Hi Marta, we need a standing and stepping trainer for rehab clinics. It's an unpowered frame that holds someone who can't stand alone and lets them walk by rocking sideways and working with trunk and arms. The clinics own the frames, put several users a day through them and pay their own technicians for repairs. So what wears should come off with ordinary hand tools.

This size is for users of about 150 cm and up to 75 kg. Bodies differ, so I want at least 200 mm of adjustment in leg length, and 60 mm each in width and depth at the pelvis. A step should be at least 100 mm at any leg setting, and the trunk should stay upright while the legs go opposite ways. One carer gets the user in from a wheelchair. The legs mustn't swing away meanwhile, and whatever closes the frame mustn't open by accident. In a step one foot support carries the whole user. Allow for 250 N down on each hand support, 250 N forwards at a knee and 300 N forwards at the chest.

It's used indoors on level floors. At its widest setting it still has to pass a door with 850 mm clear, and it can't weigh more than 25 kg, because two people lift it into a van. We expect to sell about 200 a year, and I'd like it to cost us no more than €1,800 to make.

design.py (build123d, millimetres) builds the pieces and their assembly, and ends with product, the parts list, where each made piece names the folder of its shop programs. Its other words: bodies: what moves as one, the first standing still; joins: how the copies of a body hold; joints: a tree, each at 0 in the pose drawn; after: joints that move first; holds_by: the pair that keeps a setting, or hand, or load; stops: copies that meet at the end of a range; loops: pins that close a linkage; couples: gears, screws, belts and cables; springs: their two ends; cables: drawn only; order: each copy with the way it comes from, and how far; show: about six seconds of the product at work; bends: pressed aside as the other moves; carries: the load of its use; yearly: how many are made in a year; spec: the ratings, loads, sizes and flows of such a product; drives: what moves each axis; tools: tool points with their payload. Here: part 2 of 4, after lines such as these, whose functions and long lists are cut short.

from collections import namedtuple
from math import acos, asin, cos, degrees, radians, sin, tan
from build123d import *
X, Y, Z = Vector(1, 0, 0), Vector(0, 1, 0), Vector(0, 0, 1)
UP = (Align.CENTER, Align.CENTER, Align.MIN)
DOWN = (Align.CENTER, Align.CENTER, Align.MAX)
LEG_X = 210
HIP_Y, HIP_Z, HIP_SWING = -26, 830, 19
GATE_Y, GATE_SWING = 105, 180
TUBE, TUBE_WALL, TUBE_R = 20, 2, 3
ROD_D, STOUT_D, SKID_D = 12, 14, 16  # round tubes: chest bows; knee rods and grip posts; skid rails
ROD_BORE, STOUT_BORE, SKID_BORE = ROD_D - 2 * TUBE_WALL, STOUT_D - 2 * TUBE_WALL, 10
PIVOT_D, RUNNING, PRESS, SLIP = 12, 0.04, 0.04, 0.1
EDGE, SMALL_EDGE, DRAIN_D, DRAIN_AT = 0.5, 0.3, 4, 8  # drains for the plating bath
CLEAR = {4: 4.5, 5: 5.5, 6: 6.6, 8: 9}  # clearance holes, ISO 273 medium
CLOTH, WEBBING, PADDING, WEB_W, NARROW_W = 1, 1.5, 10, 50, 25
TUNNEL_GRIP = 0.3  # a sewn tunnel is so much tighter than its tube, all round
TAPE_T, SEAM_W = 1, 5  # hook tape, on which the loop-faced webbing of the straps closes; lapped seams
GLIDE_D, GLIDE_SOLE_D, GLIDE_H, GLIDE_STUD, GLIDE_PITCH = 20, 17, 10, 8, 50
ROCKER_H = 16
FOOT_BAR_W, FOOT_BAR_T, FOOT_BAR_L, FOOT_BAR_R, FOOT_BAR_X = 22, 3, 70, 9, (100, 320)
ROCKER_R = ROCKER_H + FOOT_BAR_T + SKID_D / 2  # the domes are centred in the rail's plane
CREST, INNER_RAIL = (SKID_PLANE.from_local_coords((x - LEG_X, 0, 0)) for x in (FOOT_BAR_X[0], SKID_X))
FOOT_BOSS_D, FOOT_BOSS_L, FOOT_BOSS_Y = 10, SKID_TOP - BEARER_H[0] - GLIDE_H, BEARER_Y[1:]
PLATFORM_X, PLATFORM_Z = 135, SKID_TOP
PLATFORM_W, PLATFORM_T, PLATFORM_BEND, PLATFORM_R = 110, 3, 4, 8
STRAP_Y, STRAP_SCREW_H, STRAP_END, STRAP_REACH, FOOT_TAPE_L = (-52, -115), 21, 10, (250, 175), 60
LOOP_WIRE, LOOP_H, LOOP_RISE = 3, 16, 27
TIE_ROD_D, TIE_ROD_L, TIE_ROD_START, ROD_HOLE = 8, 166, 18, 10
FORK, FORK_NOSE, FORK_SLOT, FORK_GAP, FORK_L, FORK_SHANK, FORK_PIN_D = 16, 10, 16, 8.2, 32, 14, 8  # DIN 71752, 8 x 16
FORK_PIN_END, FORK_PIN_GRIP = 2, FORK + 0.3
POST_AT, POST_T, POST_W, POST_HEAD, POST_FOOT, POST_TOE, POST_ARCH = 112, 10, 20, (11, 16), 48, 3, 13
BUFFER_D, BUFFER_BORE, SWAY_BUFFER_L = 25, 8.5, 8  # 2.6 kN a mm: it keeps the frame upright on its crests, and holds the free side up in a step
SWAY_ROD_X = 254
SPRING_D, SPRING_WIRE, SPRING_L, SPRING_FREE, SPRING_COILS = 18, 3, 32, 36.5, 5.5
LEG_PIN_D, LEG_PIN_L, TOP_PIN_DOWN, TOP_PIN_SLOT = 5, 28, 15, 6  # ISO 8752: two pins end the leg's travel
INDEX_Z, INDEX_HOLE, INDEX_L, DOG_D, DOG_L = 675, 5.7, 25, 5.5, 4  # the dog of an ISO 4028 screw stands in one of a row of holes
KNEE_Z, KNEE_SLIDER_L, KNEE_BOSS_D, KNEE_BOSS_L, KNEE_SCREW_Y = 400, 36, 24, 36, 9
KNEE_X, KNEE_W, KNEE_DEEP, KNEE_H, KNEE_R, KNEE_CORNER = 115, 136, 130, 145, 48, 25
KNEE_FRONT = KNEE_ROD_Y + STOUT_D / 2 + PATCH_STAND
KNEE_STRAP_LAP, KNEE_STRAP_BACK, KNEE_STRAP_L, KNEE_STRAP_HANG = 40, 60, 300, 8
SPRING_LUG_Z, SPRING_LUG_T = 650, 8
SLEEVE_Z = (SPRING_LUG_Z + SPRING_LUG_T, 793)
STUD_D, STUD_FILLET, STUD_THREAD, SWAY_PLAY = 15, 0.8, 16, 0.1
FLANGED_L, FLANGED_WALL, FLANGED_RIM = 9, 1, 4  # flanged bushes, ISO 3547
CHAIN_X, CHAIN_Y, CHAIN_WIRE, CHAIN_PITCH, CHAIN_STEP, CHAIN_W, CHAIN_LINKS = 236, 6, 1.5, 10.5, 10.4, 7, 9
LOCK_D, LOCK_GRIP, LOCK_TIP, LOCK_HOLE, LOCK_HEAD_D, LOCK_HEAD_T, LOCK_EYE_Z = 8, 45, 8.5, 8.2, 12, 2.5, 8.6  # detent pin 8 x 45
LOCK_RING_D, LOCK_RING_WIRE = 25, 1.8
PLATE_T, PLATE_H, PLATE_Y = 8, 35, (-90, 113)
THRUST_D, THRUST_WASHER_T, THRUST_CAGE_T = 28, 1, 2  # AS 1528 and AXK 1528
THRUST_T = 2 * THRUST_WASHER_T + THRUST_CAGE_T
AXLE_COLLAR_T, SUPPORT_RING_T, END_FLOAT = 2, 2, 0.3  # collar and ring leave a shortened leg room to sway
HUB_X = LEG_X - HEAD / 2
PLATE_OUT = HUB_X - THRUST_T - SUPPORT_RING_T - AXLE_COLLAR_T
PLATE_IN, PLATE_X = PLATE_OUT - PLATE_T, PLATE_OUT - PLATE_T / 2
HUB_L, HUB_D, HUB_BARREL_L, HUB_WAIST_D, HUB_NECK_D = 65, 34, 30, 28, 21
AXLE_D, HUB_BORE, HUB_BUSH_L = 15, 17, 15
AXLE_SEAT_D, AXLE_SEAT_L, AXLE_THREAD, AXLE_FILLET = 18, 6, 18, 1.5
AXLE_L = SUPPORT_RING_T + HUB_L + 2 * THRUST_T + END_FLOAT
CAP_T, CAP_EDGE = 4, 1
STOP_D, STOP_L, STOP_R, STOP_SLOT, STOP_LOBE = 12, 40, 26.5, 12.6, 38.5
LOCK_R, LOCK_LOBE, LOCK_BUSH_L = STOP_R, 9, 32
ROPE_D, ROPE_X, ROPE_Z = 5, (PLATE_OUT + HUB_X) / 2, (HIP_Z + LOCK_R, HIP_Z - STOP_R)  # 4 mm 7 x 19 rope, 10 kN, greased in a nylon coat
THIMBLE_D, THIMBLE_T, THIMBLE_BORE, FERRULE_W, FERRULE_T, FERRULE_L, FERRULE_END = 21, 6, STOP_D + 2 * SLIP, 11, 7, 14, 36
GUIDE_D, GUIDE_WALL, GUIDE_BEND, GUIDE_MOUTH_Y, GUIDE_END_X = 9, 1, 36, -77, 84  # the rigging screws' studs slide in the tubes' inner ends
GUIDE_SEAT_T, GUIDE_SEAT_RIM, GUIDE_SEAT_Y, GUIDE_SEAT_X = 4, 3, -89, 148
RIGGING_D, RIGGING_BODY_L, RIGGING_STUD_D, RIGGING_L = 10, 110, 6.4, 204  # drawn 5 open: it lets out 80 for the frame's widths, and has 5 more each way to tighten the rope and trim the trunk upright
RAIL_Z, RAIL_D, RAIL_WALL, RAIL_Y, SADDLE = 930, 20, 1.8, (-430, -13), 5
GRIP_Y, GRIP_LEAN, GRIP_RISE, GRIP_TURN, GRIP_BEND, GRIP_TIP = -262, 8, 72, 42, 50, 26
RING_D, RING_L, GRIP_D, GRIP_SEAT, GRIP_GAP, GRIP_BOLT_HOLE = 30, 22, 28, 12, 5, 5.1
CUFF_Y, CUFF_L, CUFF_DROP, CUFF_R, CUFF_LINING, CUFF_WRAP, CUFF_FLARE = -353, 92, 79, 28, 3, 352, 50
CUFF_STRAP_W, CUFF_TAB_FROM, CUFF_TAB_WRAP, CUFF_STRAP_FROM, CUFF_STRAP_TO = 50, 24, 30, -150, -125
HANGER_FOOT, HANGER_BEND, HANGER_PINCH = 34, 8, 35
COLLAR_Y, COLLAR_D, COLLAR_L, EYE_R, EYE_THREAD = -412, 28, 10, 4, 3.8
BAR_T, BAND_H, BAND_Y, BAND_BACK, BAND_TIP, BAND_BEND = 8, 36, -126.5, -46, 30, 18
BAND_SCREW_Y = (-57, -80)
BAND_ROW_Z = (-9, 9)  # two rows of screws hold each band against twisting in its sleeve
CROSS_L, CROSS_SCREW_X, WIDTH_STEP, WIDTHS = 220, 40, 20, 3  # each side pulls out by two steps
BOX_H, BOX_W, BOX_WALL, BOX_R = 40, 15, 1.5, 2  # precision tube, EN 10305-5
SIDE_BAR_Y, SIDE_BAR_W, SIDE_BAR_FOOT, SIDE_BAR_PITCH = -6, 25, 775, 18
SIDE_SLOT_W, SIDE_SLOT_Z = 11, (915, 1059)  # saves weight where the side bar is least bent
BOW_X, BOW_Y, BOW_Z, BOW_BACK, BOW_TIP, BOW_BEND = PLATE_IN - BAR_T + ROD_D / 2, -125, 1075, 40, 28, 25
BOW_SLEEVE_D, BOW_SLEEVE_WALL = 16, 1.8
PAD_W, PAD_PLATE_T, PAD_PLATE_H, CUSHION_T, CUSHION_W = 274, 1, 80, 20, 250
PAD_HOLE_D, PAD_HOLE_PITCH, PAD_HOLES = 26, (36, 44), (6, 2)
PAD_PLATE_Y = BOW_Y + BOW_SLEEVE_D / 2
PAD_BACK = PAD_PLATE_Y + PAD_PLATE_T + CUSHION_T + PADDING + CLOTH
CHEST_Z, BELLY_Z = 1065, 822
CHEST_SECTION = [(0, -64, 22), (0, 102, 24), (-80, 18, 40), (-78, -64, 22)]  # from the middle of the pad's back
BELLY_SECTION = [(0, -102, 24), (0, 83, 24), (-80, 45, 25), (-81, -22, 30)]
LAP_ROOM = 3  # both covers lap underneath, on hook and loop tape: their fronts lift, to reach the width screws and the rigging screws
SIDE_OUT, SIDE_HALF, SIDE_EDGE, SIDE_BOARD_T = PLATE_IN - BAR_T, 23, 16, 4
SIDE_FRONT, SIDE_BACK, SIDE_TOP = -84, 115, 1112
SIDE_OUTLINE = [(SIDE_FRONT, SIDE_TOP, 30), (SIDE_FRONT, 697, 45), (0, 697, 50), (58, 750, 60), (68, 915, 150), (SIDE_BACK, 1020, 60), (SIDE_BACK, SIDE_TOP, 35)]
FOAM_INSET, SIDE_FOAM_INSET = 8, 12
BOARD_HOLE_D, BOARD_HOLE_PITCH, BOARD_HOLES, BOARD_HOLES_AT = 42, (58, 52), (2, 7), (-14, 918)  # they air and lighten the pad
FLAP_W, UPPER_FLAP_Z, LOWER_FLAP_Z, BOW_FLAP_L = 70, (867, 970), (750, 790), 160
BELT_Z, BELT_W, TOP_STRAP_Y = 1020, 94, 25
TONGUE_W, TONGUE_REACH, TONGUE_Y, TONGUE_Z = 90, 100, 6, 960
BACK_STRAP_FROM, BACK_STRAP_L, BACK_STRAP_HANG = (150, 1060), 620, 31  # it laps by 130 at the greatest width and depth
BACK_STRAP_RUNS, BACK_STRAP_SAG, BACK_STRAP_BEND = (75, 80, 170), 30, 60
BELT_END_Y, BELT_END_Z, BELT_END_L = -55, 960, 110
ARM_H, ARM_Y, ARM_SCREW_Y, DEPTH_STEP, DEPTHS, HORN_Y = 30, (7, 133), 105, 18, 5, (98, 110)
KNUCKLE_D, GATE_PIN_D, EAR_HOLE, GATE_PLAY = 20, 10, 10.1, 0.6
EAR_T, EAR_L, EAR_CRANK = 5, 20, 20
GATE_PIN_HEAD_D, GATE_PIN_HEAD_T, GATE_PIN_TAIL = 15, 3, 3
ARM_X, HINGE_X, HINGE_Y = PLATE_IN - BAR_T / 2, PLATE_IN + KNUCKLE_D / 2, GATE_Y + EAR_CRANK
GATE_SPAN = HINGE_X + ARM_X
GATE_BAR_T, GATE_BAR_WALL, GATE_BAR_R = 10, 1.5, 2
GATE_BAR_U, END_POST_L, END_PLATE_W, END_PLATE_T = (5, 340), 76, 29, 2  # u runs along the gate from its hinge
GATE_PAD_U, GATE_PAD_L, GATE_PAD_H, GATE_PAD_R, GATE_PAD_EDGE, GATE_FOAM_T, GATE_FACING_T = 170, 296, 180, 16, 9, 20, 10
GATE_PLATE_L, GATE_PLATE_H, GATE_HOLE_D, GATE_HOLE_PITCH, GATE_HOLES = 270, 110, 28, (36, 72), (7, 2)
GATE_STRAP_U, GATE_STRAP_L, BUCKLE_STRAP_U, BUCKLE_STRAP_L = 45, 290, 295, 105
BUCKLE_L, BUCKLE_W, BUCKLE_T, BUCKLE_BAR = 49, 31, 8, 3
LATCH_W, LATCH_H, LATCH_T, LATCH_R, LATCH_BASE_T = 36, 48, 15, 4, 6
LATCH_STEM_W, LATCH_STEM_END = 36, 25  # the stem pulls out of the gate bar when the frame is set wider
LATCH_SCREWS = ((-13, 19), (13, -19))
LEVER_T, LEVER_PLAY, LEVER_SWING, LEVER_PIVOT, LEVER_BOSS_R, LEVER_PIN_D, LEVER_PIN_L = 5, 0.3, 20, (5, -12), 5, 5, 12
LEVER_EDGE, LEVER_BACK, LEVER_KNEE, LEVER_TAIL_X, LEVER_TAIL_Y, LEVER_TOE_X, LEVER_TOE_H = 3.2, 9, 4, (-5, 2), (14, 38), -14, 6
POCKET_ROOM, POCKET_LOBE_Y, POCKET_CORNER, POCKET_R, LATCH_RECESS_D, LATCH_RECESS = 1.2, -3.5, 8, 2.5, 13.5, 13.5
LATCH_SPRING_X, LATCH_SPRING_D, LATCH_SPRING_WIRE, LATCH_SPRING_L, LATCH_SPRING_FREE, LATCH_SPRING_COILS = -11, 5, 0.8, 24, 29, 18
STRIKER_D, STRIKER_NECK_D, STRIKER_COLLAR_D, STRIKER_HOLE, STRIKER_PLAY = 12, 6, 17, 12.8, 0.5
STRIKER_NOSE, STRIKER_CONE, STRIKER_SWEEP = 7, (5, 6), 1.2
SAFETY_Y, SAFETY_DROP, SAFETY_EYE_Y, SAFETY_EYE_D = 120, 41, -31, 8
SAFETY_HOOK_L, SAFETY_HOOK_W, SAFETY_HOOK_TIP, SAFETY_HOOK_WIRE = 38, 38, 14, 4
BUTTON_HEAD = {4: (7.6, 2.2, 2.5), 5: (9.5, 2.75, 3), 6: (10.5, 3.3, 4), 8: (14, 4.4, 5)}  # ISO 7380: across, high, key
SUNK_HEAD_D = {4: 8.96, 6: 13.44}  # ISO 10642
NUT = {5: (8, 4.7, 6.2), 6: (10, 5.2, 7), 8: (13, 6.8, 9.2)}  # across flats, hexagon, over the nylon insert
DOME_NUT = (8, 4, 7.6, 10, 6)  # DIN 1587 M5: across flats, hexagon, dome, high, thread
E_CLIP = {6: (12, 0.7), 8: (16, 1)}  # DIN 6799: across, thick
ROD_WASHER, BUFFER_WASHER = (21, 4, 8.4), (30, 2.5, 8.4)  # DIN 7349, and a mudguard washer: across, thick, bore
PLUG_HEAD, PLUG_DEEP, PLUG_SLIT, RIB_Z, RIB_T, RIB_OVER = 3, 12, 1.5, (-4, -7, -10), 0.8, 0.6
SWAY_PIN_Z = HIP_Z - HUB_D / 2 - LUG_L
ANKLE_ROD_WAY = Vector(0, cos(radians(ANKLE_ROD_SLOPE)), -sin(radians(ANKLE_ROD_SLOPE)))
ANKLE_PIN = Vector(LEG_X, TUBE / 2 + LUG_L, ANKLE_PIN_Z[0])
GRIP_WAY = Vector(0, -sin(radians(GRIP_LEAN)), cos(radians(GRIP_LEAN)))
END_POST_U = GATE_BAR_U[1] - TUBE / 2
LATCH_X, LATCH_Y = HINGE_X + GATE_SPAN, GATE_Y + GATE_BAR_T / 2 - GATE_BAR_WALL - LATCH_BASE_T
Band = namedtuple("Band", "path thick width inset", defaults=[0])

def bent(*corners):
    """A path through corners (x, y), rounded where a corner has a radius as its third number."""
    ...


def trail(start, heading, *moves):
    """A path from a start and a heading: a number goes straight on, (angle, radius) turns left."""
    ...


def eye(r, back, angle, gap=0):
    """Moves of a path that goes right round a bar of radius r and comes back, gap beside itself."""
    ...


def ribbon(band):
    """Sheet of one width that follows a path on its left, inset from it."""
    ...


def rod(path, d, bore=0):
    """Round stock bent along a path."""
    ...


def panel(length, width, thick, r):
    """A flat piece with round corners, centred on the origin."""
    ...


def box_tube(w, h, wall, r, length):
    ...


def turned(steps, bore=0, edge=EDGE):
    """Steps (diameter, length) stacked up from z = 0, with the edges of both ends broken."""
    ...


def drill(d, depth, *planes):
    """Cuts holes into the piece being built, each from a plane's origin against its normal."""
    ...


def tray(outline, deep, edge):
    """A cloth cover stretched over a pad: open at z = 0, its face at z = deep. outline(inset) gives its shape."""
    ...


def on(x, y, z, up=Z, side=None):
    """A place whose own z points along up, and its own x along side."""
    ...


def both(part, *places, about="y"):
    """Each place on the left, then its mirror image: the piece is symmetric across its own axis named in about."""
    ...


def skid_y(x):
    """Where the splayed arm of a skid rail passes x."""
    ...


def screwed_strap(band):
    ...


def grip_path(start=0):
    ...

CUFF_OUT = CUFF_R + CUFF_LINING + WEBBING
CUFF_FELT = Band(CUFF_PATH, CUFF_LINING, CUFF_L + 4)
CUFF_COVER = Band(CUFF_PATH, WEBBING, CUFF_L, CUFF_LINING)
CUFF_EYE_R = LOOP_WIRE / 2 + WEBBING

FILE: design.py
CUFF_TAB = Band(trail(X.rotate(Axis.Z, CUFF_TAB_FROM) * CUFF_OUT, CUFF_TAB_FROM - 90, (-CUFF_TAB_WRAP, CUFF_OUT), (215, CUFF_EYE_R), 3), WEBBING, CUFF_STRAP_W)


def cuff_strap_bands():
    """The strap is sewn to the far lip, crosses the slit, goes round the loop's free bar and comes back on the hook tape that it carries."""
    bar, r = Vector(CUFF_OUT + CUFF_EYE_R, -LOOP_H).rotate(Axis.Z, CUFF_TAB_FROM - CUFF_TAB_WRAP), LOOP_WIRE / 2
    out, home, at = CUFF_OUT + WEBBING, CUFF_OUT + WEBBING + TAPE_T, -bar.get_angle(X)
    off, down = acos((out + r) / bar.length), acos((home - r) / bar.length)
    lands = at - degrees(down)
    strap = trail(X.rotate(Axis.Z, CUFF_STRAP_FROM) * out, CUFF_STRAP_FROM + 90, (at - degrees(off) - CUFF_STRAP_FROM, out), bar.length * sin(off),
                  (degrees(off - down) - 180, r), bar.length * sin(down), (CUFF_STRAP_TO - lands, home))
    tape = trail(X.rotate(Axis.Z, lands) * out, lands - 90, (CUFF_STRAP_TO - lands, out))
    return Band(strap, WEBBING, CUFF_STRAP_W), Band(tape, TAPE_T, CUFF_STRAP_W)


CUFF_STRAP, CUFF_TAPE = cuff_strap_bands()


def hanger_path():
    """Up from the cuff, in to the seam, round the handrail and down again."""
    flare, pinch, waist, r = radians(CUFF_FLARE), radians(HANGER_PINCH), 0.25, RAIL_D / 2 - TUNNEL_GRIP
    knee = (CUFF_OUT - waist * cos(flare)) / sin(flare)
    throat = CUFF_DROP - (r - waist * cos(pinch)) / sin(pinch)
    low, high = HANGER_BEND * tan(flare / 2), HANGER_BEND * tan(pinch / 2)
    half = [HANGER_FOOT - low, (CUFF_FLARE, HANGER_BEND), throat - knee - low - high, (HANGER_PINCH, HANGER_BEND), (r * cos(pinch) - waist) / sin(pinch) - high]
    return trail((-waist - HANGER_FOOT * sin(flare), knee - HANGER_FOOT * cos(flare)), 90 - CUFF_FLARE, *half, (-180 - 2 * HANGER_PINCH, r), *reversed(half))


CUFF_HANGER = Band(hanger_path(), WEBBING, CUFF_L)


def make_cuff_lining():
    return ribbon(CUFF_FELT)


def make_cuff_cover():
    return ribbon(CUFF_COVER)


def make_cuff_strap():
    return ribbon(CUFF_STRAP)


def make_cuff_tab():
    return ribbon(CUFF_TAB)


def make_cuff_hanger():
    return ribbon(CUFF_HANGER)


# ======== Trunk frame

SIDE_BAR_SCREW_Z = (HIP_Z - SIDE_BAR_PITCH / 2, HIP_Z + SIDE_BAR_PITCH / 2)
PLATE_BOLT_Y = (*BAND_SCREW_Y, ARM_SCREW_Y - DEPTH_STEP, ARM_SCREW_Y)
PLATE_BOLT_HOLES = [(y - HIP_Y, 0) for y in PLATE_BOLT_Y]
PLATE_SUNK_HOLES = [on(SIDE_BAR_Y - HIP_Y, z - HIP_Z, way * PLATE_T / 2, Z * way) for way in (1, -1) for z in SIDE_BAR_SCREW_Z]


def make_hip_plate():
    """Countersunk from both faces, so that one plate serves left and right."""
    slack = (STOP_SLOT - STOP_D) / 2 / radians(STOP_R)
    sweep_of_dowel = CenterArc((0, 0), STOP_R, 270 - HIP_SWING + slack, 2 * (HIP_SWING - slack))
    with BuildPart() as plate:
        with BuildSketch() as outline:
            with Locations((sum(PLATE_Y) / 2 - HIP_Y, 0)):
                RectangleRounded(PLATE_Y[1] - PLATE_Y[0], PLATE_H, 1)
            SlotArc(sweep_of_dowel, 2 * (STOP_LOBE - STOP_R))
            with Locations((0, LOCK_R / 2)):
                SlotCenterToCenter(LOCK_R, 2 * LOCK_LOBE, rotation=90)
            fillet([v for v in outline.vertices() if abs(abs(v.Y) - PLATE_H / 2) < 0.01 and abs(v.X) < STOP_R], 3)
            SlotArc(sweep_of_dowel, STOP_SLOT, mode=Mode.SUBTRACT)  # its ends stop the hip
        extrude(amount=PLATE_T / 2, both=True)
        Hole(AXLE_SEAT_D / 2)
        with Locations((0, LOCK_R)):
            Hole(LOCK_HOLE / 2)
        with Locations(*PLATE_BOLT_HOLES):
            Hole(CLEAR[8] / 2)
        with Locations(*PLATE_SUNK_HOLES):
            CounterSinkHole(CLEAR[6] / 2, SUNK_HEAD_D[6] / 2, PLATE_T, 90)
    return plate.part


def make_hip_axle():
    shoulder = AXLE_SEAT_L + AXLE_COLLAR_T
    with BuildPart() as axle:
        add(turned([(AXLE_SEAT_D - RUNNING, AXLE_SEAT_L), (THRUST_D, AXLE_COLLAR_T), (AXLE_D - RUNNING, AXLE_L)]))
        fillet(axle.edges().filter_by(GeomType.CIRCLE).filter_by_position(Axis.Z, shoulder - SLIP, shoulder + SLIP).sort_by(SortBy.RADIUS)[0], AXLE_FILLET)
        drill(8, AXLE_THREAD, on(0, 0, shoulder + AXLE_L))  # M8
    return axle.part


def make_support_ring():
    """Its chamfer clears the axle's fillet, and its flat face backs the first thrust washer."""
    with BuildPart() as ring:
        add(turned([(THRUST_D, SUPPORT_RING_T)], edge=SMALL_EDGE))
        with Locations(on(0, 0, 0, -Z)):
            CounterSinkHole(AXLE_D / 2, AXLE_D / 2 + AXLE_FILLET, SUPPORT_RING_T, 90)
    return ring.part


def make_hub_cap():
    return turned([(HUB_D, CAP_T)], CLEAR[8], CAP_EDGE)


HIP_BAND = Band(bent((BAND_TIP - PLATE_IN, 0), (0, 0, BAND_BEND + BAR_T), (0, BAND_BACK - BAND_Y + BAR_T / 2)), BAR_T, BAND_H)
BAND_WIDTH_X = (CROSS_SCREW_X, CROSS_SCREW_X + WIDTH_STEP)
BAND_WIDTH_HOLES, BAND_HOLES = [on(x - PLATE_IN, 0, z, -Y) for x in BAND_WIDTH_X for z in BAND_ROW_Z], [on(0, y - BAND_Y + BAR_T / 2, 0, X) for y in BAND_SCREW_Y]
BAND_HOLES_X, BOW_HOLES_X = ([way * (CROSS_SCREW_X + k * WIDTH_STEP) for way in (1, -1) for k in range(count)] for count in (WIDTHS + 1, WIDTHS))
BAND_SLEEVE_HOLES = [on(-BOX_W / 2, z, CROSS_L / 2 + x, -X) for x in BAND_HOLES_X for z in BAND_ROW_Z]
BOW_SLEEVE_HOLES = [on(0, BOW_SLEEVE_D / 2, CROSS_L / 2 + x, Y) for x in BOW_HOLES_X]


def make_hip_band():
    with BuildPart() as band:
        add(ribbon(HIP_BAND))
        drill(6, BAR_T, *BAND_WIDTH_HOLES)  # M6
        drill(8, BAR_T, *BAND_HOLES)  # M8
    return band.part


def make_band_sleeve():
    with BuildPart() as sleeve:
        add(box_tube(BOX_W, BOX_H, BOX_WALL, BOX_R, CROSS_L))
        drill(CLEAR[6], BOX_WALL, *BAND_SLEEVE_HOLES)
    return sleeve.part


GUIDE_PATH = bent((0, GUIDE_MOUTH_Y - BAND_Y), (0, 0, GUIDE_BEND), (GUIDE_END_X - ROPE_X, 0))


def make_rope_guide():
    return rod(GUIDE_PATH, GUIDE_D, GUIDE_D - 2 * GUIDE_WALL)


def make_guide_seat():
    """Lies on the band's edge, and bears the rope's tube all round its bend."""
    rim, rear, inner, end = GUIDE_SEAT_RIM, GUIDE_SEAT_Y - BAND_Y, PLATE_IN - BAR_T / 2 - ROPE_X, GUIDE_SEAT_X - ROPE_X
    with BuildPart() as seat:
        with BuildSketch():
            with BuildLine():
                FilletPolyline((rim, -rim), (rim, rear), (inner, rear), (inner, rim), (end, rim), (end, -rim), radius=[GUIDE_BEND + rim, 2, 2, BAND_BEND + rim, 1, 1], close=True)
            make_face()
        extrude(amount=GUIDE_SEAT_T / 2, both=True)
    return seat.part


SIDE_BAR_L = BOW_Z - ROD_D / 2 - SIDE_BAR_FOOT
SIDE_BAR_HOLES = [(0, SIDE_BAR_SCREW_Z[0] - SIDE_BAR_FOOT + k * SIDE_BAR_PITCH) for k in range(-2, 2)]


def make_side_bar():
    with BuildPart() as bar:
        with BuildSketch():
            Rectangle(SIDE_BAR_W, SIDE_BAR_L, align=(Align.CENTER, Align.MIN))
            with Locations((0, sum(SIDE_SLOT_Z) / 2 - SIDE_BAR_FOOT)):
                SlotOverall(SIDE_SLOT_Z[1] - SIDE_SLOT_Z[0], SIDE_SLOT_W, rotation=90, mode=Mode.SUBTRACT)
        extrude(amount=BAR_T / 2, both=True)
        with Locations(*SIDE_BAR_HOLES):
            Hole(3)  # M6, three heights
    return bar.part


BOW_PATH = bent((0, BOW_BACK - BOW_Y), (0, 0, BOW_BEND), (BOW_TIP - BOW_X, 0))
BOW_HOLE = on(CROSS_SCREW_X - BOW_X, 0, ROD_D / 2)


def make_chest_bow():
    with BuildPart() as bow:
        add(rod(BOW_PATH, ROD_D, ROD_BORE))
        drill(CLEAR[5], ROD_D, BOW_HOLE)
    return bow.part


def make_bow_sleeve():
    with BuildPart() as sleeve:
        add(turned([(BOW_SLEEVE_D, CROSS_L)], BOW_SLEEVE_D - 2 * BOW_SLEEVE_WALL, 0))
        drill(CLEAR[5], BOW_SLEEVE_D, *BOW_SLEEVE_HOLES)
    return sleeve.part


def make_pad_plate():
    with BuildPart() as plate:
        add(panel(CROSS_L, PAD_PLATE_H, PAD_PLATE_T, 10))
        with GridLocations(*PAD_HOLE_PITCH, *PAD_HOLES):
            Hole(PAD_HOLE_D / 2)
    return plate.part


# ======== Pads of the trunk

def padded_wrap(section):
    """A cover that goes round a cross bar and laps underneath, its two pads, which meet at the ridge, and the middle of the lap."""
    (_, heel, heel_r), ridge, brow, toe = section
    corner, lap = Vector(*toe[:2]), CLOTH + 2 * TAPE_T
    under = (Vector(0, heel) - corner).normalized()
    lip = corner + under * (toe[2] * tan(radians(under.get_angle(corner - Vector(*brow[:2])) / 2)) + LAP_ROOM)
    start, end, middle = lip + Z.cross(under) * lap, lip + under * NARROW_W, lip + under * NARROW_W / 2
    path = bent((start.X, start.Y), (0, heel + lap / under.X, heel_r), ridge, brow, toe, (end.X, end.Y))
    legs = path.order_edges()
    return (Band(path, CLOTH, PAD_W), Band(Wire(legs[:4]), PADDING, PAD_W, CLOTH), Band(Wire(legs[4:-1]), PADDING, PAD_W, CLOTH),
            on(0, PAD_BACK + middle.X, middle.Y, Vector(0, -under.Y, under.X)))


CHEST_COVER, CHEST_BACK_FOAM, CHEST_FRONT_FOAM, CHEST_LAP = padded_wrap(CHEST_SECTION)
BELLY_COVER, BELLY_BACK_FOAM, BELLY_FRONT_FOAM, BELLY_LAP = padded_wrap(BELLY_SECTION)


def seam_place(band, z):
    """On the outside of a cover's front, just under its brow."""
    front = min(band.path.edges().filter_by(GeomType.LINE), key=lambda edge: edge.center().X)
    brow, foot = sorted((front @ 0, front @ 1), key=lambda p: -p.Y)
    down = (foot - brow).normalized()
    at = brow + down * SEAM_W / 2 + down.cross(Z) * CLOTH / 2
    return on(0, PAD_BACK + at.X, z + at.Y, Vector(0, down.Y, -down.X))


def make_pad_seam():
    return panel(PAD_W, SEAM_W, CLOTH, 1)


def make_cushion():
    return panel(CUSHION_W, PAD_PLATE_H, CUSHION_T, 10)


def make_chest_cover():
    return ribbon(CHEST_COVER)


def make_chest_back_foam():
    return ribbon(CHEST_BACK_FOAM)


def make_chest_front_foam():
    return ribbon(CHEST_FRONT_FOAM)


def make_belly_cover():
    return ribbon(BELLY_COVER)


def make_belly_back_foam():
    return ribbon(BELLY_BACK_FOAM)


def make_belly_front_foam():
    return ribbon(BELLY_FRONT_FOAM)


def side_outline(inset=0, hand=1):
    with BuildSketch() as outline:
        with BuildLine():
            FilletPolyline(*[(hand * y, z - HIP_Z) for y, z, _ in SIDE_OUTLINE], radius=[r for _, _, r in SIDE_OUTLINE], close=True)
        make_face()
        if inset:
            offset(amount=-inset)
    return outline.sketch


def right_outline(inset):
    return side_outline(inset, hand=-1)


def make_right_side_cover():
    return tray(right_outline, SIDE_HALF, SIDE_EDGE)


def make_left_side_cover():
    with BuildPart() as cover:
        add(make_right_side_cover())
        mirror(about=Plane.YZ, mode=Mode.REPLACE)
    return cover.part


SIDE_FOAM_T = SIDE_HALF - CLOTH - SIDE_BOARD_T / 2


def make_side_foam():
    with BuildPart() as foam:
        extrude(side_outline(SIDE_FOAM_INSET), amount=SIDE_FOAM_T / 2, both=True)
    return foam.part


def aired_layer(inset, thick):
    with BuildPart() as layer:
        extrude(side_outline(inset), amount=thick / 2, both=True)
        with Locations((BOARD_HOLES_AT[0], BOARD_HOLES_AT[1] - HIP_Z)), GridLocations(*BOARD_HOLE_PITCH, *BOARD_HOLES):
            Hole(BOARD_HOLE_D / 2)
    return layer.part


def make_side_board():
    return aired_layer(2 * CLOTH, SIDE_BOARD_T)


def make_side_facing():
    """Fills the pad's outer side, on which the user doesn't lean."""
    return aired_layer(SIDE_FOAM_INSET, SIDE_FOAM_T)


FLAP_PATH = bent((0, FLAP_W / 2), (0, SIDE_BAR_W / 2 + 9, 4), (BAR_T, SIDE_BAR_W / 2 + 2, 4), (BAR_T, -SIDE_BAR_W / 2 - 2, 4), (0, -SIDE_BAR_W / 2 - 9, 4), (0, -FLAP_W / 2))
UPPER_FLAP, LOWER_FLAP = [Band(FLAP_PATH, CLOTH, z1 - z0) for z0, z1 in (UPPER_FLAP_Z, LOWER_FLAP_Z)]
BOW_FLAP = Band(bent((0, 26), (0, 17, 6), (ROD_D, 3, 6), (ROD_D, -7)), CLOTH, BOW_FLAP_L)
SIDE_BELT = Band(bent((-2 * SIDE_HALF, 1), (-2 * SIDE_HALF, SIDE_BACK, SIDE_EDGE), (BAR_T, SIDE_BACK, SIDE_EDGE), (BAR_T, SIDE_FRONT, SIDE_EDGE), (-2 * SIDE_HALF, SIDE_FRONT, SIDE_EDGE), (-2 * SIDE_HALF, 0)), WEBBING, BELT_W)
TOP_STRAP = Band(bent((-2 * SIDE_HALF, -6), (-2 * SIDE_HALF, SIDE_TOP - BOW_Z, SIDE_EDGE), (0, SIDE_TOP - BOW_Z, SIDE_EDGE), (ROD_D + CLOTH, 6, 10), (ROD_D + CLOTH, -6)), WEBBING, WEB_W)
BELT_TONGUE = Band(bent((0, 55), (0, 4, 15), (TONGUE_REACH, -6)), WEBBING, TONGUE_W)

def back_strap_path():
    (lead, slope, fold), sag, r = BACK_STRAP_RUNS, BACK_STRAP_SAG, BACK_STRAP_BEND
    moves = [lead, (-sag, r), slope, (sag, r), fold, (-180, WEBBING), fold, (-sag, r + 2 * WEBBING)]
    return trail((0, 0), 0, *moves, BACK_STRAP_L - trail((0, 0), 0, *moves).length)


BACK_STRAP = Band(back_strap_path(), WEBBING, WEB_W)


def make_upper_flap():
    return ribbon(UPPER_FLAP)


def make_lower_flap():
    return ribbon(LOWER_FLAP)


def make_bow_flap():
    return ribbon(BOW_FLAP)


def make_side_belt():
    return ribbon(SIDE_BELT)


def make_top_strap():
    return ribbon(TOP_STRAP)


def make_belt_tongue():
    return ribbon(BELT_TONGUE)


def make_back_strap():
    return ribbon(BACK_STRAP)


def make_belt_end():
    return panel(WEB_W, BELT_END_L, WEBBING, 2)


# ======== Gate

def make_gate_knuckle():
    return turned([(KNUCKLE_D, BOX_H - GATE_PLAY)], GATE_PIN_D)


ARM_HOLES = [(ARM_SCREW_Y - k * DEPTH_STEP - HINGE_Y, 0) for k in range(DEPTHS + 1)]


def make_gate_arm():
    with BuildPart() as arm:
        with BuildSketch():
            with Locations((sum(ARM_Y) / 2 - HINGE_Y, 0)):
                RectangleRounded(ARM_Y[1] - ARM_Y[0], ARM_H, 1)
            with Locations((sum(HORN_Y) / 2 - HINGE_Y, 0)):
                RectangleRounded(HORN_Y[1] - HORN_Y[0], BOX_H + 2 * EAR_T, 2)  # the horns stop the open gate
        extrude(amount=BAR_T / 2, both=True)
        with Locations(*ARM_HOLES):
            Hole(4)  # M8, two for each depth of the frame
        with Locations((SAFETY_Y - HINGE_Y, 0)):
            Hole(2.5)  # M5
    return arm.part


def make_gate_ear():
    """Cranked, so that the shut gate lies behind its hinge; the straight side meets the arm's horn."""
    r, front = KNUCKLE_D / 2, -EAR_CRANK - GATE_BAR_T / 2
    with BuildPart() as ear:
        with BuildSketch() as outline:
            Polygon((-r, r), (-r, front), (EAR_L, front), (EAR_L, front + GATE_BAR_T), (r, 0), (r, r), align=None)
            fillet(outline.vertices().group_by(Axis.Y)[-1], r - 1)
            fillet(outline.vertices().group_by(Axis.Y)[0], 2)
        extrude(amount=EAR_T / 2, both=True)
        Hole(EAR_HOLE / 2)
    return ear.part


GATE_PIN_GRIP = BOX_H + 2 * EAR_T + GATE_PLAY
CLIP_GROOVE_W = E_CLIP[8][1] + 0.05


def make_gate_pin():
    d = GATE_PIN_D - 2 * RUNNING
    return turned([(GATE_PIN_HEAD_D, GATE_PIN_HEAD_T), (d, GATE_PIN_GRIP), (8, CLIP_GROOVE_W), (d, GATE_PIN_TAIL)])  # groove for DIN 6799 8


GATE_BAR_HOLE = on(GATE_BAR_T / 2, 0, END_POST_U - GATE_BAR_U[0], X)


def make_gate_bar():
    with BuildPart() as bar:
        add(box_tube(GATE_BAR_T, BOX_H, GATE_BAR_WALL, GATE_BAR_R, GATE_BAR_U[1] - GATE_BAR_U[0]))
        drill(CLEAR[6], GATE_BAR_WALL, GATE_BAR_HOLE)
    return bar.part


def make_end_post():
    return box_tube(TUBE, TUBE, TUBE_WALL, TUBE_R, END_POST_L)


END_PLATE_SHIFT = (END_PLATE_W - TUBE) / 2


def make_end_plate():
    with BuildPart() as plate:
        add(panel(END_PLATE_W, END_POST_L, END_PLATE_T, 2))
        with Locations((-END_PLATE_SHIFT, 0)):
            Hole(CLEAR[6] / 2)
    return plate.part


def make_gate_plate():
    with BuildPart() as plate:
        add(panel(GATE_PLATE_L, GATE_PLATE_H, PAD_PLATE_T, 12))
        with GridLocations(*GATE_HOLE_PITCH, *GATE_HOLES):
            Hole(GATE_HOLE_D / 2)
    return plate.part


def gate_outline(inset):
    with BuildSketch() as outline:
        RectangleRounded(GATE_PAD_L - 2 * inset, GATE_PAD_H - 2 * inset, GATE_PAD_R - inset)
    return outline.sketch


def make_gate_cover():
    return tray(gate_outline, GATE_FACING_T + CLOTH, GATE_PAD_EDGE)


def make_gate_lining():
    return tray(gate_outline, PAD_PLATE_T + GATE_FOAM_T + CLOTH, GATE_PAD_EDGE)


def make_gate_foam():
    return panel(GATE_PAD_L - 2 * FOAM_INSET, GATE_PAD_H - 2 * FOAM_INSET, GATE_FOAM_T, GATE_PAD_R - FOAM_INSET)


def make_gate_facing():
    return panel(GATE_PAD_L - 2 * FOAM_INSET, GATE_PAD_H - 2 * FOAM_INSET, GATE_FACING_T, GATE_PAD_R - FOAM_INSET)


GATE_GUSSET = Band(bent((GATE_PAD_L / 2, BOX_H / 2 + 1), (GATE_PAD_L / 2, GATE_PAD_H / 2, GATE_PAD_R), (-GATE_PAD_L / 2, GATE_PAD_H / 2, GATE_PAD_R), (-GATE_PAD_L / 2, BOX_H / 2 + 1)), 3, GATE_BAR_T, -2)
GATE_STRAP = Band(bent((0, 0), (45, 0, 40), (110, 10, 80), (GATE_STRAP_L, 10)), WEBBING, NARROW_W)
BUCKLE_STRAP = Band(trail((0, 0), 0, 50, (15, 30), 18, (-15, 30), BUCKLE_STRAP_L - 84, *eye(BUCKLE_BAR / 2, 3, 35, 0.1), 12), WEBBING, NARROW_W)
BUCKLE_AT = BUCKLE_STRAP.path.edges().filter_by(GeomType.CIRCLE).sort_by(SortBy.RADIUS)[0].arc_center


def make_gate_gusset():
    return ribbon(GATE_GUSSET)


def make_gate_strap():
    return ribbon(GATE_STRAP)


def make_buckle_strap():
    return ribbon(BUCKLE_STRAP)


SAFETY_STRAP = Band(trail((0, -STRAP_END), 90, STRAP_END + SAFETY_DROP, *eye(SAFETY_HOOK_WIRE / 2, 3, 35, 0.1), 7), WEBBING, NARROW_W)


def make_safety_strap():
    return screwed_strap(SAFETY_STRAP)


LATCH_STEM_HOLES = [(END_POST_U - GATE_SPAN - k * WIDTH_STEP, 0) for k in range(2 * WIDTHS - 1)]


def make_latch_base():
    with BuildPart() as base:
        with BuildSketch():
            RectangleRounded(LATCH_W, LATCH_H, LATCH_R)
            RectangleRounded(LATCH_STEM_END - LATCH_STEM_HOLES[-1][0], LATCH_STEM_W, LATCH_R, align=(Align.MAX, Align.CENTER))
            with Locations((0, SAFETY_EYE_Y / 2)):
                SlotCenterToCenter(-SAFETY_EYE_Y, 2 * SAFETY_EYE_D, rotation=90)
            with Locations((STRIKER_SWEEP / 2, 0)):
                SlotCenterToCenter(STRIKER_SWEEP, STRIKER_HOLE, mode=Mode.SUBTRACT)
        extrude(amount=LATCH_BASE_T / 2, both=True)
        with Locations((0, SAFETY_EYE_Y)):
            Hole(SAFETY_EYE_D / 2)
        with Locations(*LATCH_SCREWS):
            Hole(2)  # M4
        with Locations(*LATCH_STEM_HOLES):
            Hole(3)  # M6, one for each width of the frame
    return base.part


CHANNEL_DEEP, SPRING_SLOT_W = LEVER_T + 2 * LEVER_PLAY, LATCH_SPRING_D + 2 * LEVER_PLAY
LEVER_SOLE = LEVER_PIVOT[1] - LEVER_BOSS_R
SPRING_FOOT = LEVER_SOLE + LEVER_TOE_H


def latch_pocket():
    """Seen from the case's open side. Its two long walls stop the lever's tail."""
    (x, y), swing, top = LEVER_PIVOT, radians(LEVER_SWING), LATCH_H
    stop = x + (LEVER_TAIL_X[1] - x) / cos(swing) + (LATCH_H / 2 - y) * tan(swing)
    toe, sole = LEVER_TOE_X - POCKET_ROOM, LEVER_SOLE - POCKET_ROOM
    corners = [(LEVER_TAIL_X[0], top), (LEVER_TAIL_X[0], POCKET_LOBE_Y), (toe, POCKET_LOBE_Y), (toe, sole), (stop - POCKET_CORNER, sole), (stop, sole + POCKET_CORNER), (stop, top)]
    with BuildSketch() as pocket:
        Polygon(*[(-u, v) for u, v in reversed(corners)], align=None)
        fillet(pocket.vertices(), POCKET_R)
    return pocket.sketch


def make_latch_case():
    """Its open side lies at z = 0, and the case below."""
    with BuildPart() as case:
        with BuildSketch():
            RectangleRounded(LATCH_W, LATCH_H, LATCH_R)
        extrude(amount=-LATCH_T)
        chamfer(case.edges().group_by(Axis.Z)[0], EDGE)
        with BuildSketch():
            add(latch_pocket())
            with Locations((-LATCH_SPRING_X, SPRING_FOOT + LATCH_SPRING_L / 2)):
                RectangleRounded(SPRING_SLOT_W, LATCH_SPRING_L, 1.6)
        extrude(amount=-CHANNEL_DEEP, mode=Mode.SUBTRACT)
        drill(LATCH_RECESS_D, LATCH_RECESS, Plane.XY)  # room for the striker's nose
        drill(LEVER_PIN_D, LEVER_PIN_L + LEVER_PLAY, on(-LEVER_PIVOT[0], LEVER_PIVOT[1], 0))
        drill(CLEAR[4], LATCH_T, *[on(-x, y, 0) for x, y in LATCH_SCREWS])
    return case.part


def make_latch_lever():
    """Its edge lies in the striker's groove, the spring stands on its toe, and the thumb pushes its tail."""
    (left, right), (crank, tip), heel = LEVER_TAIL_X, LEVER_TAIL_Y, LEVER_PIVOT[0] + LEVER_BOSS_R
    with BuildPart() as lever:
        with BuildSketch() as outline:
            Polygon((LEVER_TOE_X, SPRING_FOOT), (LEVER_TOE_X, LEVER_SOLE), (heel, LEVER_SOLE), (LEVER_BACK, LEVER_KNEE), (right, crank), (right, tip), (left, tip), (left, crank),
                    (LEVER_EDGE, LEVER_KNEE), (LEVER_EDGE, SPRING_FOOT + LEVER_BOSS_R), (LEVER_EDGE - LEVER_BOSS_R, SPRING_FOOT), align=None)
            fillet(outline.vertices().sort_by(Axis.X)[-1], LEVER_BOSS_R)
            fillet(outline.vertices().group_by(Axis.Y)[-1], POCKET_R)
            fillet(outline.vertices().group_by(Axis.X)[0], EDGE)
        extrude(amount=LEVER_T / 2, both=True)
        with Locations(LEVER_PIVOT):
            Hole((LEVER_PIN_D + SLIP) / 2)
    return lever.part


def make_latch_spring():
    return turned([(LATCH_SPRING_D, LATCH_SPRING_L)], LATCH_SPRING_D - 2 * LATCH_SPRING_WIRE, 0)


STRIKER_COLLAR_T = 2 * HINGE_Y - LATCH_Y - LATCH_BASE_T - ARM_Y[1]
STRIKER_GROOVE_W = CHANNEL_DEEP + 2 * STRIKER_PLAY


def make_striker():
    with BuildPart() as striker:
        add(turned([(STRIKER_COLLAR_D, STRIKER_COLLAR_T), (STRIKER_D, LATCH_BASE_T - STRIKER_PLAY), (STRIKER_NECK_D, STRIKER_GROOVE_W), (STRIKER_D, STRIKER_NOSE)], edge=0))
        chamfer(striker.edges().group_by(Axis.Z)[0], EDGE)
        nose = striker.faces().sort_by(Axis.Z)[-1]
        chamfer(nose.edges(), *STRIKER_CONE, reference=nose)  # the nose cams the lever aside
    return striker.part


# ======== Bought parts

def button_screw(d, length):
    across, high, key = BUTTON_HEAD[d]
    with BuildPart() as screw:
        with BuildSketch(Plane.XZ):
            with BuildLine():
                Polyline((0.2 * across, high), (0, high), (0, -length), (0.4 * d, -length), (d / 2, 0.1 * d - length), (d / 2, 0), (across / 2, 0), (across / 2, 0.15 * high))
                ThreePointArc((across / 2, 0.15 * high), (0.37 * across, 0.68 * high), (0.2 * across, high))
            make_face()
        revolve(axis=Axis.Z)
        with BuildSketch(Plane.XY.offset(high)):
            RegularPolygon(key / 2, 6, major_radius=False)
        extrude(amount=-0.6 * high, mode=Mode.SUBTRACT)
    return screw.part


def sunk_screw(d, length):
    with BuildPart() as screw:
        Cylinder(d / 2, length, align=DOWN)
        chamfer(screw.edges().group_by(Axis.Z)[0], 0.1 * d)
        Cone(d / 2, SUNK_HEAD_D[d] / 2, (SUNK_HEAD_D[d] - d) / 2, align=DOWN)
        with BuildSketch():
            RegularPolygon(BUTTON_HEAD[d][2] / 2, 6, major_radius=False)
        extrude(amount=-0.37 * d, mode=Mode.SUBTRACT)
    return screw.part


def flanged_bush(bore):
    with BuildPart() as bush:
        add(turned([(bore + 2 * FLANGED_RIM, FLANGED_WALL), (bore + 2 * FLANGED_WALL + PRESS, FLANGED_L - FLANGED_WALL)], bore, 0))
        chamfer(bush.edges().group_by(Axis.Z)[-1], 0.2)
        fillet(bush.edges().group_by(Axis.Z)[0].sort_by(SortBy.RADIUS)[0], 0.9 * FLANGED_WALL)
    return bush.part


def washer(across, thick, bore):
    return turned([(across, thick)], bore, 0)


def set_screw(d, length):
    with BuildPart() as screw:
        Cylinder(d / 2, length, align=DOWN)
        chamfer(screw.edges().group_by(Axis.Z)[0], 0.6)
        with BuildSketch():
            RegularPolygon(d / 4, 6, major_radius=False)
        extrude(amount=-0.39 * d, mode=Mode.SUBTRACT)
    return screw.part


def make_index_screw():
    with BuildPart() as screw:
        add(set_screw(8, INDEX_L - DOG_L))
        with Locations((0, 0, DOG_L - INDEX_L)):
            Cylinder(DOG_D / 2, DOG_L, align=DOWN)
        chamfer(screw.edges().group_by(Axis.Z)[0], SMALL_EDGE)
    return screw.part


def hexagon(flats, high):
    with BuildPart() as part:
        with BuildSketch():
            RegularPolygon(flats / 2, 6, major_radius=False)
        extrude(amount=high)
        add(turned([(flats * 1.16, high)], edge=0.08 * flats), mode=Mode.INTERSECT)
    return part.part


def nut(d, nylon=False):
    flats, high = NUT[d][:2]
    with BuildPart() as part:
        add(hexagon(flats, high))
        if nylon:
            with Locations((0, 0, high)):
                Cone(0.47 * flats, 0.4 * flats, NUT[d][2] - high, align=UP)
        Hole(d / 2)
    return part.part


def make_dome_nut():
    flats, low, dome, high, deep = DOME_NUT
    with BuildPart() as part:
        add(hexagon(flats, low))
        with Locations((0, 0, low)):
            Cylinder(dome / 2, high - low - dome / 2, align=UP)
        with Locations((0, 0, high - dome / 2)):
            Sphere(dome / 2, arc_size1=0, align=UP)
        drill(5, deep, on(0, 0, 0, -Z))  # M5
    return part.part


def e_clip(d):
    across, thick = E_CLIP[d]
    with BuildPart() as clip:
        with BuildSketch():
            Circle(across / 2)
            Circle(d / 2, mode=Mode.SUBTRACT)
            Polygon((0, -0.41 * d), (across, -0.6 * d), (across, 0.6 * d), (0, 0.41 * d), align=None, mode=Mode.SUBTRACT)
        extrude(amount=thick)
    return clip.part


def make_leg_pin():
    with BuildPart() as pin:
        Cylinder(LEG_PIN_D / 2, LEG_PIN_L, align=DOWN)
        chamfer(pin.edges().filter_by(GeomType.CIRCLE), EDGE)
        drill(LEG_PIN_D - 2, LEG_PIN_L, Plane.XY)
        Box(0.6, LEG_PIN_D, LEG_PIN_L, align=(Align.CENTER, Align.MIN, Align.MAX), mode=Mode.SUBTRACT)
    return pin.part


def make_glide():
    with BuildPart() as glide:
        Cone(GLIDE_SOLE_D / 2, GLIDE_D / 2, GLIDE_H, align=UP)
        fillet(glide.edges().group_by(Axis.Z)[0], 1)
        with Locations((0, 0, GLIDE_H)):
            Cylinder(2.5, GLIDE_STUD, align=UP)  # M5
        chamfer(glide.edges().group_by(Axis.Z)[-1], EDGE)
    return glide.part


def make_rocker_glide():
    with BuildPart() as glide:
        Cone(GLIDE_SOLE_D / 2, GLIDE_D / 2, ROCKER_H, align=UP)
        Sphere(ROCKER_R, align=UP, mode=Mode.INTERSECT)
        with Locations((0, 0, ROCKER_H)):
            Cylinder(2.5, GLIDE_STUD, align=UP)  # M5
        chamfer(glide.edges().group_by(Axis.Z)[-1], EDGE)
    return glide.part


def make_strap_loop():
    half = WEB_W / 2 + LOOP_WIRE + 1
    return rod(bent((0.05, 0), (half, 0, LOOP_WIRE), (half, LOOP_H, LOOP_WIRE), (-half, LOOP_H, LOOP_WIRE), (-half, 0, LOOP_WIRE), (-0.05, 0)), LOOP_WIRE)


def make_safety_hook():
    top, tip, r = SAFETY_HOOK_W / 2, SAFETY_HOOK_TIP / 2, SAFETY_HOOK_WIRE
    return rod(bent((0.05, 0), (top, 0, r), (tip, SAFETY_HOOK_L, r), (-tip, SAFETY_HOOK_L, r), (-top, 0, r), (-0.05, 0)), SAFETY_HOOK_WIRE)


def hook_tape(length, width=WEB_W):
    return panel(length, width, TAPE_T, 2)


def make_fork_head():
    with BuildPart() as fork:
        with Locations((0, 0, -FORK_NOSE)):
            Box(FORK, FORK, FORK_NOSE + (FORK_SLOT + FORK_L) / 2, align=UP)
        chamfer(fork.edges().filter_by(Axis.X).group_by(Axis.Z)[0], 4)
        Cylinder(FORK_SHANK / 2, FORK_L, align=UP)
        with Locations((0, 0, FORK_SLOT)):
            Box(FORK_GAP, FORK, FORK_SLOT + FORK_NOSE, align=DOWN, mode=Mode.SUBTRACT)
        drill(FORK_PIN_D, FORK, on(FORK / 2, 0, 0, X))
        drill(TIE_ROD_D, FORK_L - FORK_SLOT, on(0, 0, FORK_L))  # M8
    return fork.part


def make_fork_pin():
    d = FORK_PIN_D - RUNNING
    return turned([(1.5 * FORK_PIN_D, FORK_PIN_END), (d, FORK_PIN_GRIP), (6, E_CLIP[6][1] + 0.05), (d, FORK_PIN_END)], edge=SMALL_EDGE)


def make_tie_rod():
    with BuildPart() as part:
        Cylinder(TIE_ROD_D / 2, TIE_ROD_L, align=DOWN)
        chamfer(part.edges().filter_by(GeomType.CIRCLE), 0.75)
    return part.part


def make_square_plug():
    bore = TUBE - 2 * TUBE_WALL
    with BuildPart() as plug:
        with BuildSketch():
            RectangleRounded(TUBE, TUBE, TUBE_R)
        extrude(amount=PLUG_HEAD)
        fillet(plug.edges().group_by(Axis.Z)[-1], 1)
        with BuildSketch():
            RectangleRounded(bore - 2, bore - 2, 1)
        extrude(amount=-PLUG_DEEP)
        with BuildSketch(*[Plane.XY.offset(z) for z in RIB_Z]):
            RectangleRounded(bore, bore, TUBE_R - TUBE_WALL)
        extrude(amount=RIB_T)
        Box(bore - 4.4, bore - 4.4, PLUG_DEEP, align=DOWN, mode=Mode.SUBTRACT)
    return plug.part


def round_plug(across, bore, head=PLUG_HEAD):
    with BuildPart() as plug:
        Cylinder(across / 2, head, align=UP)
        fillet(plug.edges().group_by(Axis.Z)[-1], head / 2)
        Cylinder(bore / 2 - 1, PLUG_DEEP, align=DOWN)
        with Locations(*[(0, 0, z) for z in RIB_Z]):
            Cylinder((bore + RIB_OVER) / 2, RIB_T, align=UP)
        drill(bore - 4.4, PLUG_DEEP, Plane.XY)
        Box(PLUG_SLIT, across, PLUG_DEEP, align=DOWN, mode=Mode.SUBTRACT)
    return plug.part


def make_grip():
    with BuildPart() as grip:
        add(rod(grip_path(GRIP_GAP), GRIP_D, STOUT_D))
        fillet([face.outer_wire().edge() for face in grip.faces().filter_by(GeomType.PLANE)], 4)
    return grip.part


def wire_loop(length, top, bottom, wire):
    """A closed loop that hangs from the origin toward -y: its length and the widths of its ends are inside sizes."""
    r, s, between = (top + wire) / 2, (bottom + wire) / 2, length - (top + bottom) / 2
    flare = asin((s - r) / between)
    side, start = between * cos(flare), (-r * cos(flare), r * sin(flare) - top / 2)
    return rod(trail(start, 270 - degrees(flare), side, (180 + 2 * degrees(flare), s), side, (180 - 2 * degrees(flare), r)), wire)


def chain(links):
    link = wire_loop(CHAIN_PITCH, CHAIN_W - 2 * CHAIN_WIRE, CHAIN_W - 2 * CHAIN_WIRE, CHAIN_WIRE).solid()
    return Part([Location((0, -k * CHAIN_STEP, 0), (0, 90 * k, 0)) * link for k in range(links)])


def make_lock_pin():
    ring = (LOCK_RING_D - LOCK_RING_WIRE) / 2
    with BuildPart() as pin:
        Cylinder(LOCK_D / 2, LOCK_GRIP + LOCK_TIP, align=DOWN)
        chamfer(pin.edges().group_by(Axis.Z)[0], 1.2)
        Cylinder(LOCK_HEAD_D / 2, LOCK_HEAD_T, align=UP)
        Box(LOCK_D / 2, LOCK_D - 1, LOCK_EYE_Z + 3, align=UP)
        with Locations(on(0, 0, LOCK_EYE_Z + ring, Y)):
            Torus(ring, LOCK_RING_WIRE / 2)
    return pin.part  # its sprung ball is left out


def make_eye_screw():
    with BuildPart() as screw:
        Cylinder(2, EYE_THREAD, align=DOWN)
        Cylinder(3, 1.5, align=UP)
        with Locations(on(0, 0, 1 + EYE_R, Y)):
            Torus(EYE_R, 0.9)
    return screw.part


def make_rope_eye():
    """A rope's end, laid round a solid thimble and closed by a pressed ferrule, as one"""
    neck = FERRULE_L - FERRULE_END
    with BuildPart() as part:
        with BuildSketch():
            Circle(THIMBLE_D / 2)
            Polygon((0, THIMBLE_D / 2), (neck, ROPE_D - 1), (neck, 1 - ROPE_D), (0, -THIMBLE_D / 2), align=None)
        extrude(amount=THIMBLE_T / 2, both=True)
        with BuildSketch(Plane.YZ.offset(neck)):
            SlotOverall(FERRULE_W, FERRULE_T)
        extrude(amount=-FERRULE_L)
        Hole(THIMBLE_BORE / 2)
    return part.part


def make_rigging_screw():
    """Body, lock nuts and the two studs that are swaged on the rope, as one"""
    with BuildPart() as screw:
        Cylinder(RIGGING_STUD_D / 2, RIGGING_L)
        chamfer(screw.edges().filter_by(GeomType.CIRCLE), EDGE)
        Cylinder(RIGGING_D / 2, RIGGING_BODY_L)
        with Locations(*[on(0, 0, way * RIGGING_BODY_L / 2, Z * way) for way in (1, -1)]):
            add(hexagon(*NUT[6][:2]))
        drill(3, 2 * RIGGING_D, on(0, RIGGING_D, 0, Y))  # for a tommy bar
    return screw.part


def make_buckle():
    """A side-release buckle, closed; the sewn strap's bar lies along z, at the origin."""
    with BuildPart() as buckle:
        with BuildSketch(Plane.XZ):
            with Locations(((BUCKLE_L - BUCKLE_BAR) / 2, 0)):
                RectangleRounded(BUCKLE_L, BUCKLE_W, 3)
            with Locations((16, 19), (16, -19)):
                Circle(7, mode=Mode.SUBTRACT)
        extrude(amount=BUCKLE_T / 2, both=True)
        Box(10, BUCKLE_T, NARROW_W + 1, mode=Mode.SUBTRACT)
        Cylinder(BUCKLE_BAR / 2, NARROW_W + 3)
        with Locations((36, 0, 0), (42.5, 0, 0)):
            Box(3.5, BUCKLE_T, NARROW_W + 1, mode=Mode.SUBTRACT)  # the long strap is threaded through these
    return buckle.part


# ======== Assembly

ANKLE_ROD = Plane(ANKLE_PIN, X, ANKLE_ROD_WAY)
SWAY_ROD = Plane((SWAY_ROD_X, HIP_Y, SWAY_PIN_Z), Y, -Z)
LUG_AT = SWAY_PIN_Z - SLEEVE_Z[0]  # along the sway rod, to the top of the spring lug
ANKLE_POST = ANKLE_ROD.offset(POST_AT)
TOP_SEAT, LOW_SEAT = LUG_AT - SPRING_L, LUG_AT + SPRING_LUG_T + SWAY_BUFFER_L
WASHER_T, SWAY_FRONT = ROD_WASHER[1], HIP_Y - TUBE / 2 - FLANGED_WALL - SWAY_PLAY
FOOT_BARS = [(x, way * skid_y(x)) for x in FOOT_BAR_X for way in (-1, 1)]
INNER_GLIDES, OUTER_GLIDES = ([(x, end * skid_y(x) + way * GLIDE_PITCH / 2) for end in (-1, 1) for way in (-1, 1)] for x in FOOT_BAR_X)
HEEL_GLIDES = [(CREST.X, y) for y in FOOT_BOSS_Y]
PAD_LAPS = [Pos(0, 0, z) * lap.location for z, lap in ((BELLY_Z, BELLY_LAP), (CHEST_Z, CHEST_LAP))]
STRAP_Z = PLATFORM_Z + STRAP_SCREW_H
STRAP_PLACES = [on(PLATFORM_X + way * PLATFORM_W / 2, y, STRAP_Z, X * way) for way in (1, -1) for y in STRAP_Y]
THRUST_X, CAP_X = (HUB_X - THRUST_T, HUB_X + HUB_L), PLATE_OUT + AXLE_COLLAR_T + AXLE_L
GRIP_FOOT = Plane(Vector(LEG_X, GRIP_Y, RAIL_Z) + GRIP_WAY * GRIP_SEAT, X.cross(GRIP_WAY) * -1, X)
GRIP_END = GRIP_FOOT.location * Plane(grip_path() @ 1, z_dir=grip_path() % 1).location
EYE_Z = RAIL_Z - COLLAR_D / 2 - 1 - 2 * EYE_R
KNEE_BACK = KNEE_FRONT + KNEE_DEEP
CUFF_PLACES = [on(x, CUFF_Y, RAIL_Z - CUFF_DROP, -Y).location for x in (LEG_X, -LEG_X)]
CUFF_LOOP = Rot(0, 0, CUFF_TAB_FROM - CUFF_TAB_WRAP) * on(CUFF_OUT + CUFF_EYE_R, 0, 0, X, Z).location
SAFETY_HANG = on(-SIDE_OUT, SAFETY_Y, HIP_Z, -Y, -X)
LEVER_Y = LATCH_Y - CHANNEL_DEEP / 2
OPEN_STRAP = on(KNEE_X + KNEE_W / 2 + WEBBING / 2, KNEE_BACK - 15, KNEE_Z + WEB_W / 2, X, Y.rotate(Axis.X, KNEE_STRAP_HANG))
CALF_PADS = [OPEN_STRAP.location * on(0, -KNEE_STRAP_L / 2 - 15, -WEBBING / 2 - CLOTH, -Y).location, on(-KNEE_X, KNEE_BACK + KNEE_STRAP_BACK - CLOTH, KNEE_Z, X, -Z).location]

GATE_MID, GATE_FACE, GATE_BACK = HINGE_X + GATE_PAD_U, GATE_Y - GATE_BAR_T / 2, GATE_Y + GATE_BAR_T / 2
GATE_SKIN = GATE_FACE - GATE_FACING_T - CLOTH
BUCKLE_HANG = on(HINGE_X + BUCKLE_STRAP_U, GATE_SKIN, HIP_Z + 35, -X, -Z)
BACK_STRAP_WAY = Vector(sin(radians(BACK_STRAP_HANG)), 0, -cos(radians(BACK_STRAP_HANG)))


def back(plane):
    """The same place, facing the other way."""
    return Plane(plane.origin, plane.x_dir, -plane.z_dir)


def astride(plane, s):
    """Places s before and behind a plane, facing away from it."""
    return back(plane).offset(s), plane.offset(s)


def tube_ends(path, origin):
    return [Plane(path @ end + Vector(origin), Z, path % end * way) for end, way in ((0, -1), (1, 1))]


def across(plane, s):
    """A place on a fork's pin, s from its middle."""
    return Plane(plane.origin + plane.x_dir * s, plane.z_dir, -plane.x_dir)


if __name__ == "__main__":
    left_cover, right_cover = make_left_side_cover(), make_right_side_cover()
    assembly = Compound(children=[
        *both(make_hip_plate(), on(PLATE_X, HIP_Y, HIP_Z, X), about="z"),  # Hip plate
        *both(make_hip_axle(), on(PLATE_OUT - AXLE_SEAT_L, HIP_Y, HIP_Z, X)),  # Hip axle
        *both(make_support_ring(), on(PLATE_OUT + AXLE_COLLAR_T, HIP_Y, HIP_Z, X)),  # Support ring
        *both(turned([(THRUST_D, THRUST_WASHER_T)], AXLE_D, 0), *[on(x + s, HIP_Y, HIP_Z, X) for x in THRUST_X for s in (0, THRUST_T - THRUST_WASHER_T)]),  # Thrust washer
        *both(turned([(THRUST_D, THRUST_CAGE_T)], AXLE_D + SLIP, 0), *[on(x + THRUST_WASHER_T, HIP_Y, HIP_Z, X) for x in THRUST_X]),  # Thrust cage
        *both(make_hub_cap(), on(CAP_X, HIP_Y, HIP_Z, X)),  # Hub cap
        *both(button_screw(8, 16), on(CAP_X + CAP_T, HIP_Y, HIP_Z, X)),  # Cap screw
        *both(make_hip_band(), on(PLATE_IN, BAND_Y - BAR_T / 2, HIP_Z), about="z"),  # Hip band
        *both(button_screw(8, 16), *[on(PLATE_OUT, y, HIP_Z, X) for y in PLATE_BOLT_Y]),  # Frame screw
        *both(sunk_screw(6, 16), *[on(PLATE_OUT, SIDE_BAR_Y, z, X) for z in SIDE_BAR_SCREW_Z]),  # Side bar screw
        on(-CROSS_L / 2, PAD_PLATE_Y - BOX_W / 2, HIP_Z, X).location * make_band_sleeve(),  # Band sleeve-1
        *both(button_screw(6, 10), *[on(x, PAD_PLATE_Y - BOX_W, HIP_Z + z, -Y) for x in BAND_WIDTH_X for z in BAND_ROW_Z]),  # Band screw
        *both(make_guide_seat(), *[on(ROPE_X, BAND_Y, HIP_Z + way * (BAND_H + GUIDE_SEAT_T) / 2) for way in (1, -1)], about="z"),  # Guide seat
        *both(make_rope_guide(), *[on(ROPE_X, BAND_Y, z) for z in ROPE_Z], about="z"),  # Rope guide
        *both(make_side_bar(), on(PLATE_IN - BAR_T / 2, SIDE_BAR_Y, SIDE_BAR_FOOT, X), about="z"),  # Side bar
        *both(make_chest_bow(), on(BOW_X, BOW_Y, BOW_Z), about="z"),  # Chest bow
        on(-CROSS_L / 2, BOW_Y, BOW_Z, X).location * make_bow_sleeve(),  # Bow sleeve-1
        *both(button_screw(5, 25), on(CROSS_SCREW_X, BOW_Y, BOW_Z + BOW_SLEEVE_D / 2)),  # Bow screw
        *both(nut(5, True), on(CROSS_SCREW_X, BOW_Y, BOW_Z - BOW_SLEEVE_D / 2, -Z)),  # Bow nut
        *[on(0, PAD_PLATE_Y + PAD_PLATE_T / 2, z, -Y).location * make_pad_plate() for z in (BELLY_Z, CHEST_Z)],  # Pad plate
        *[on(0, PAD_PLATE_Y + PAD_PLATE_T + CUSHION_T / 2, z, -Y).location * make_cushion() for z in (BELLY_Z, CHEST_Z)],  # Cushion
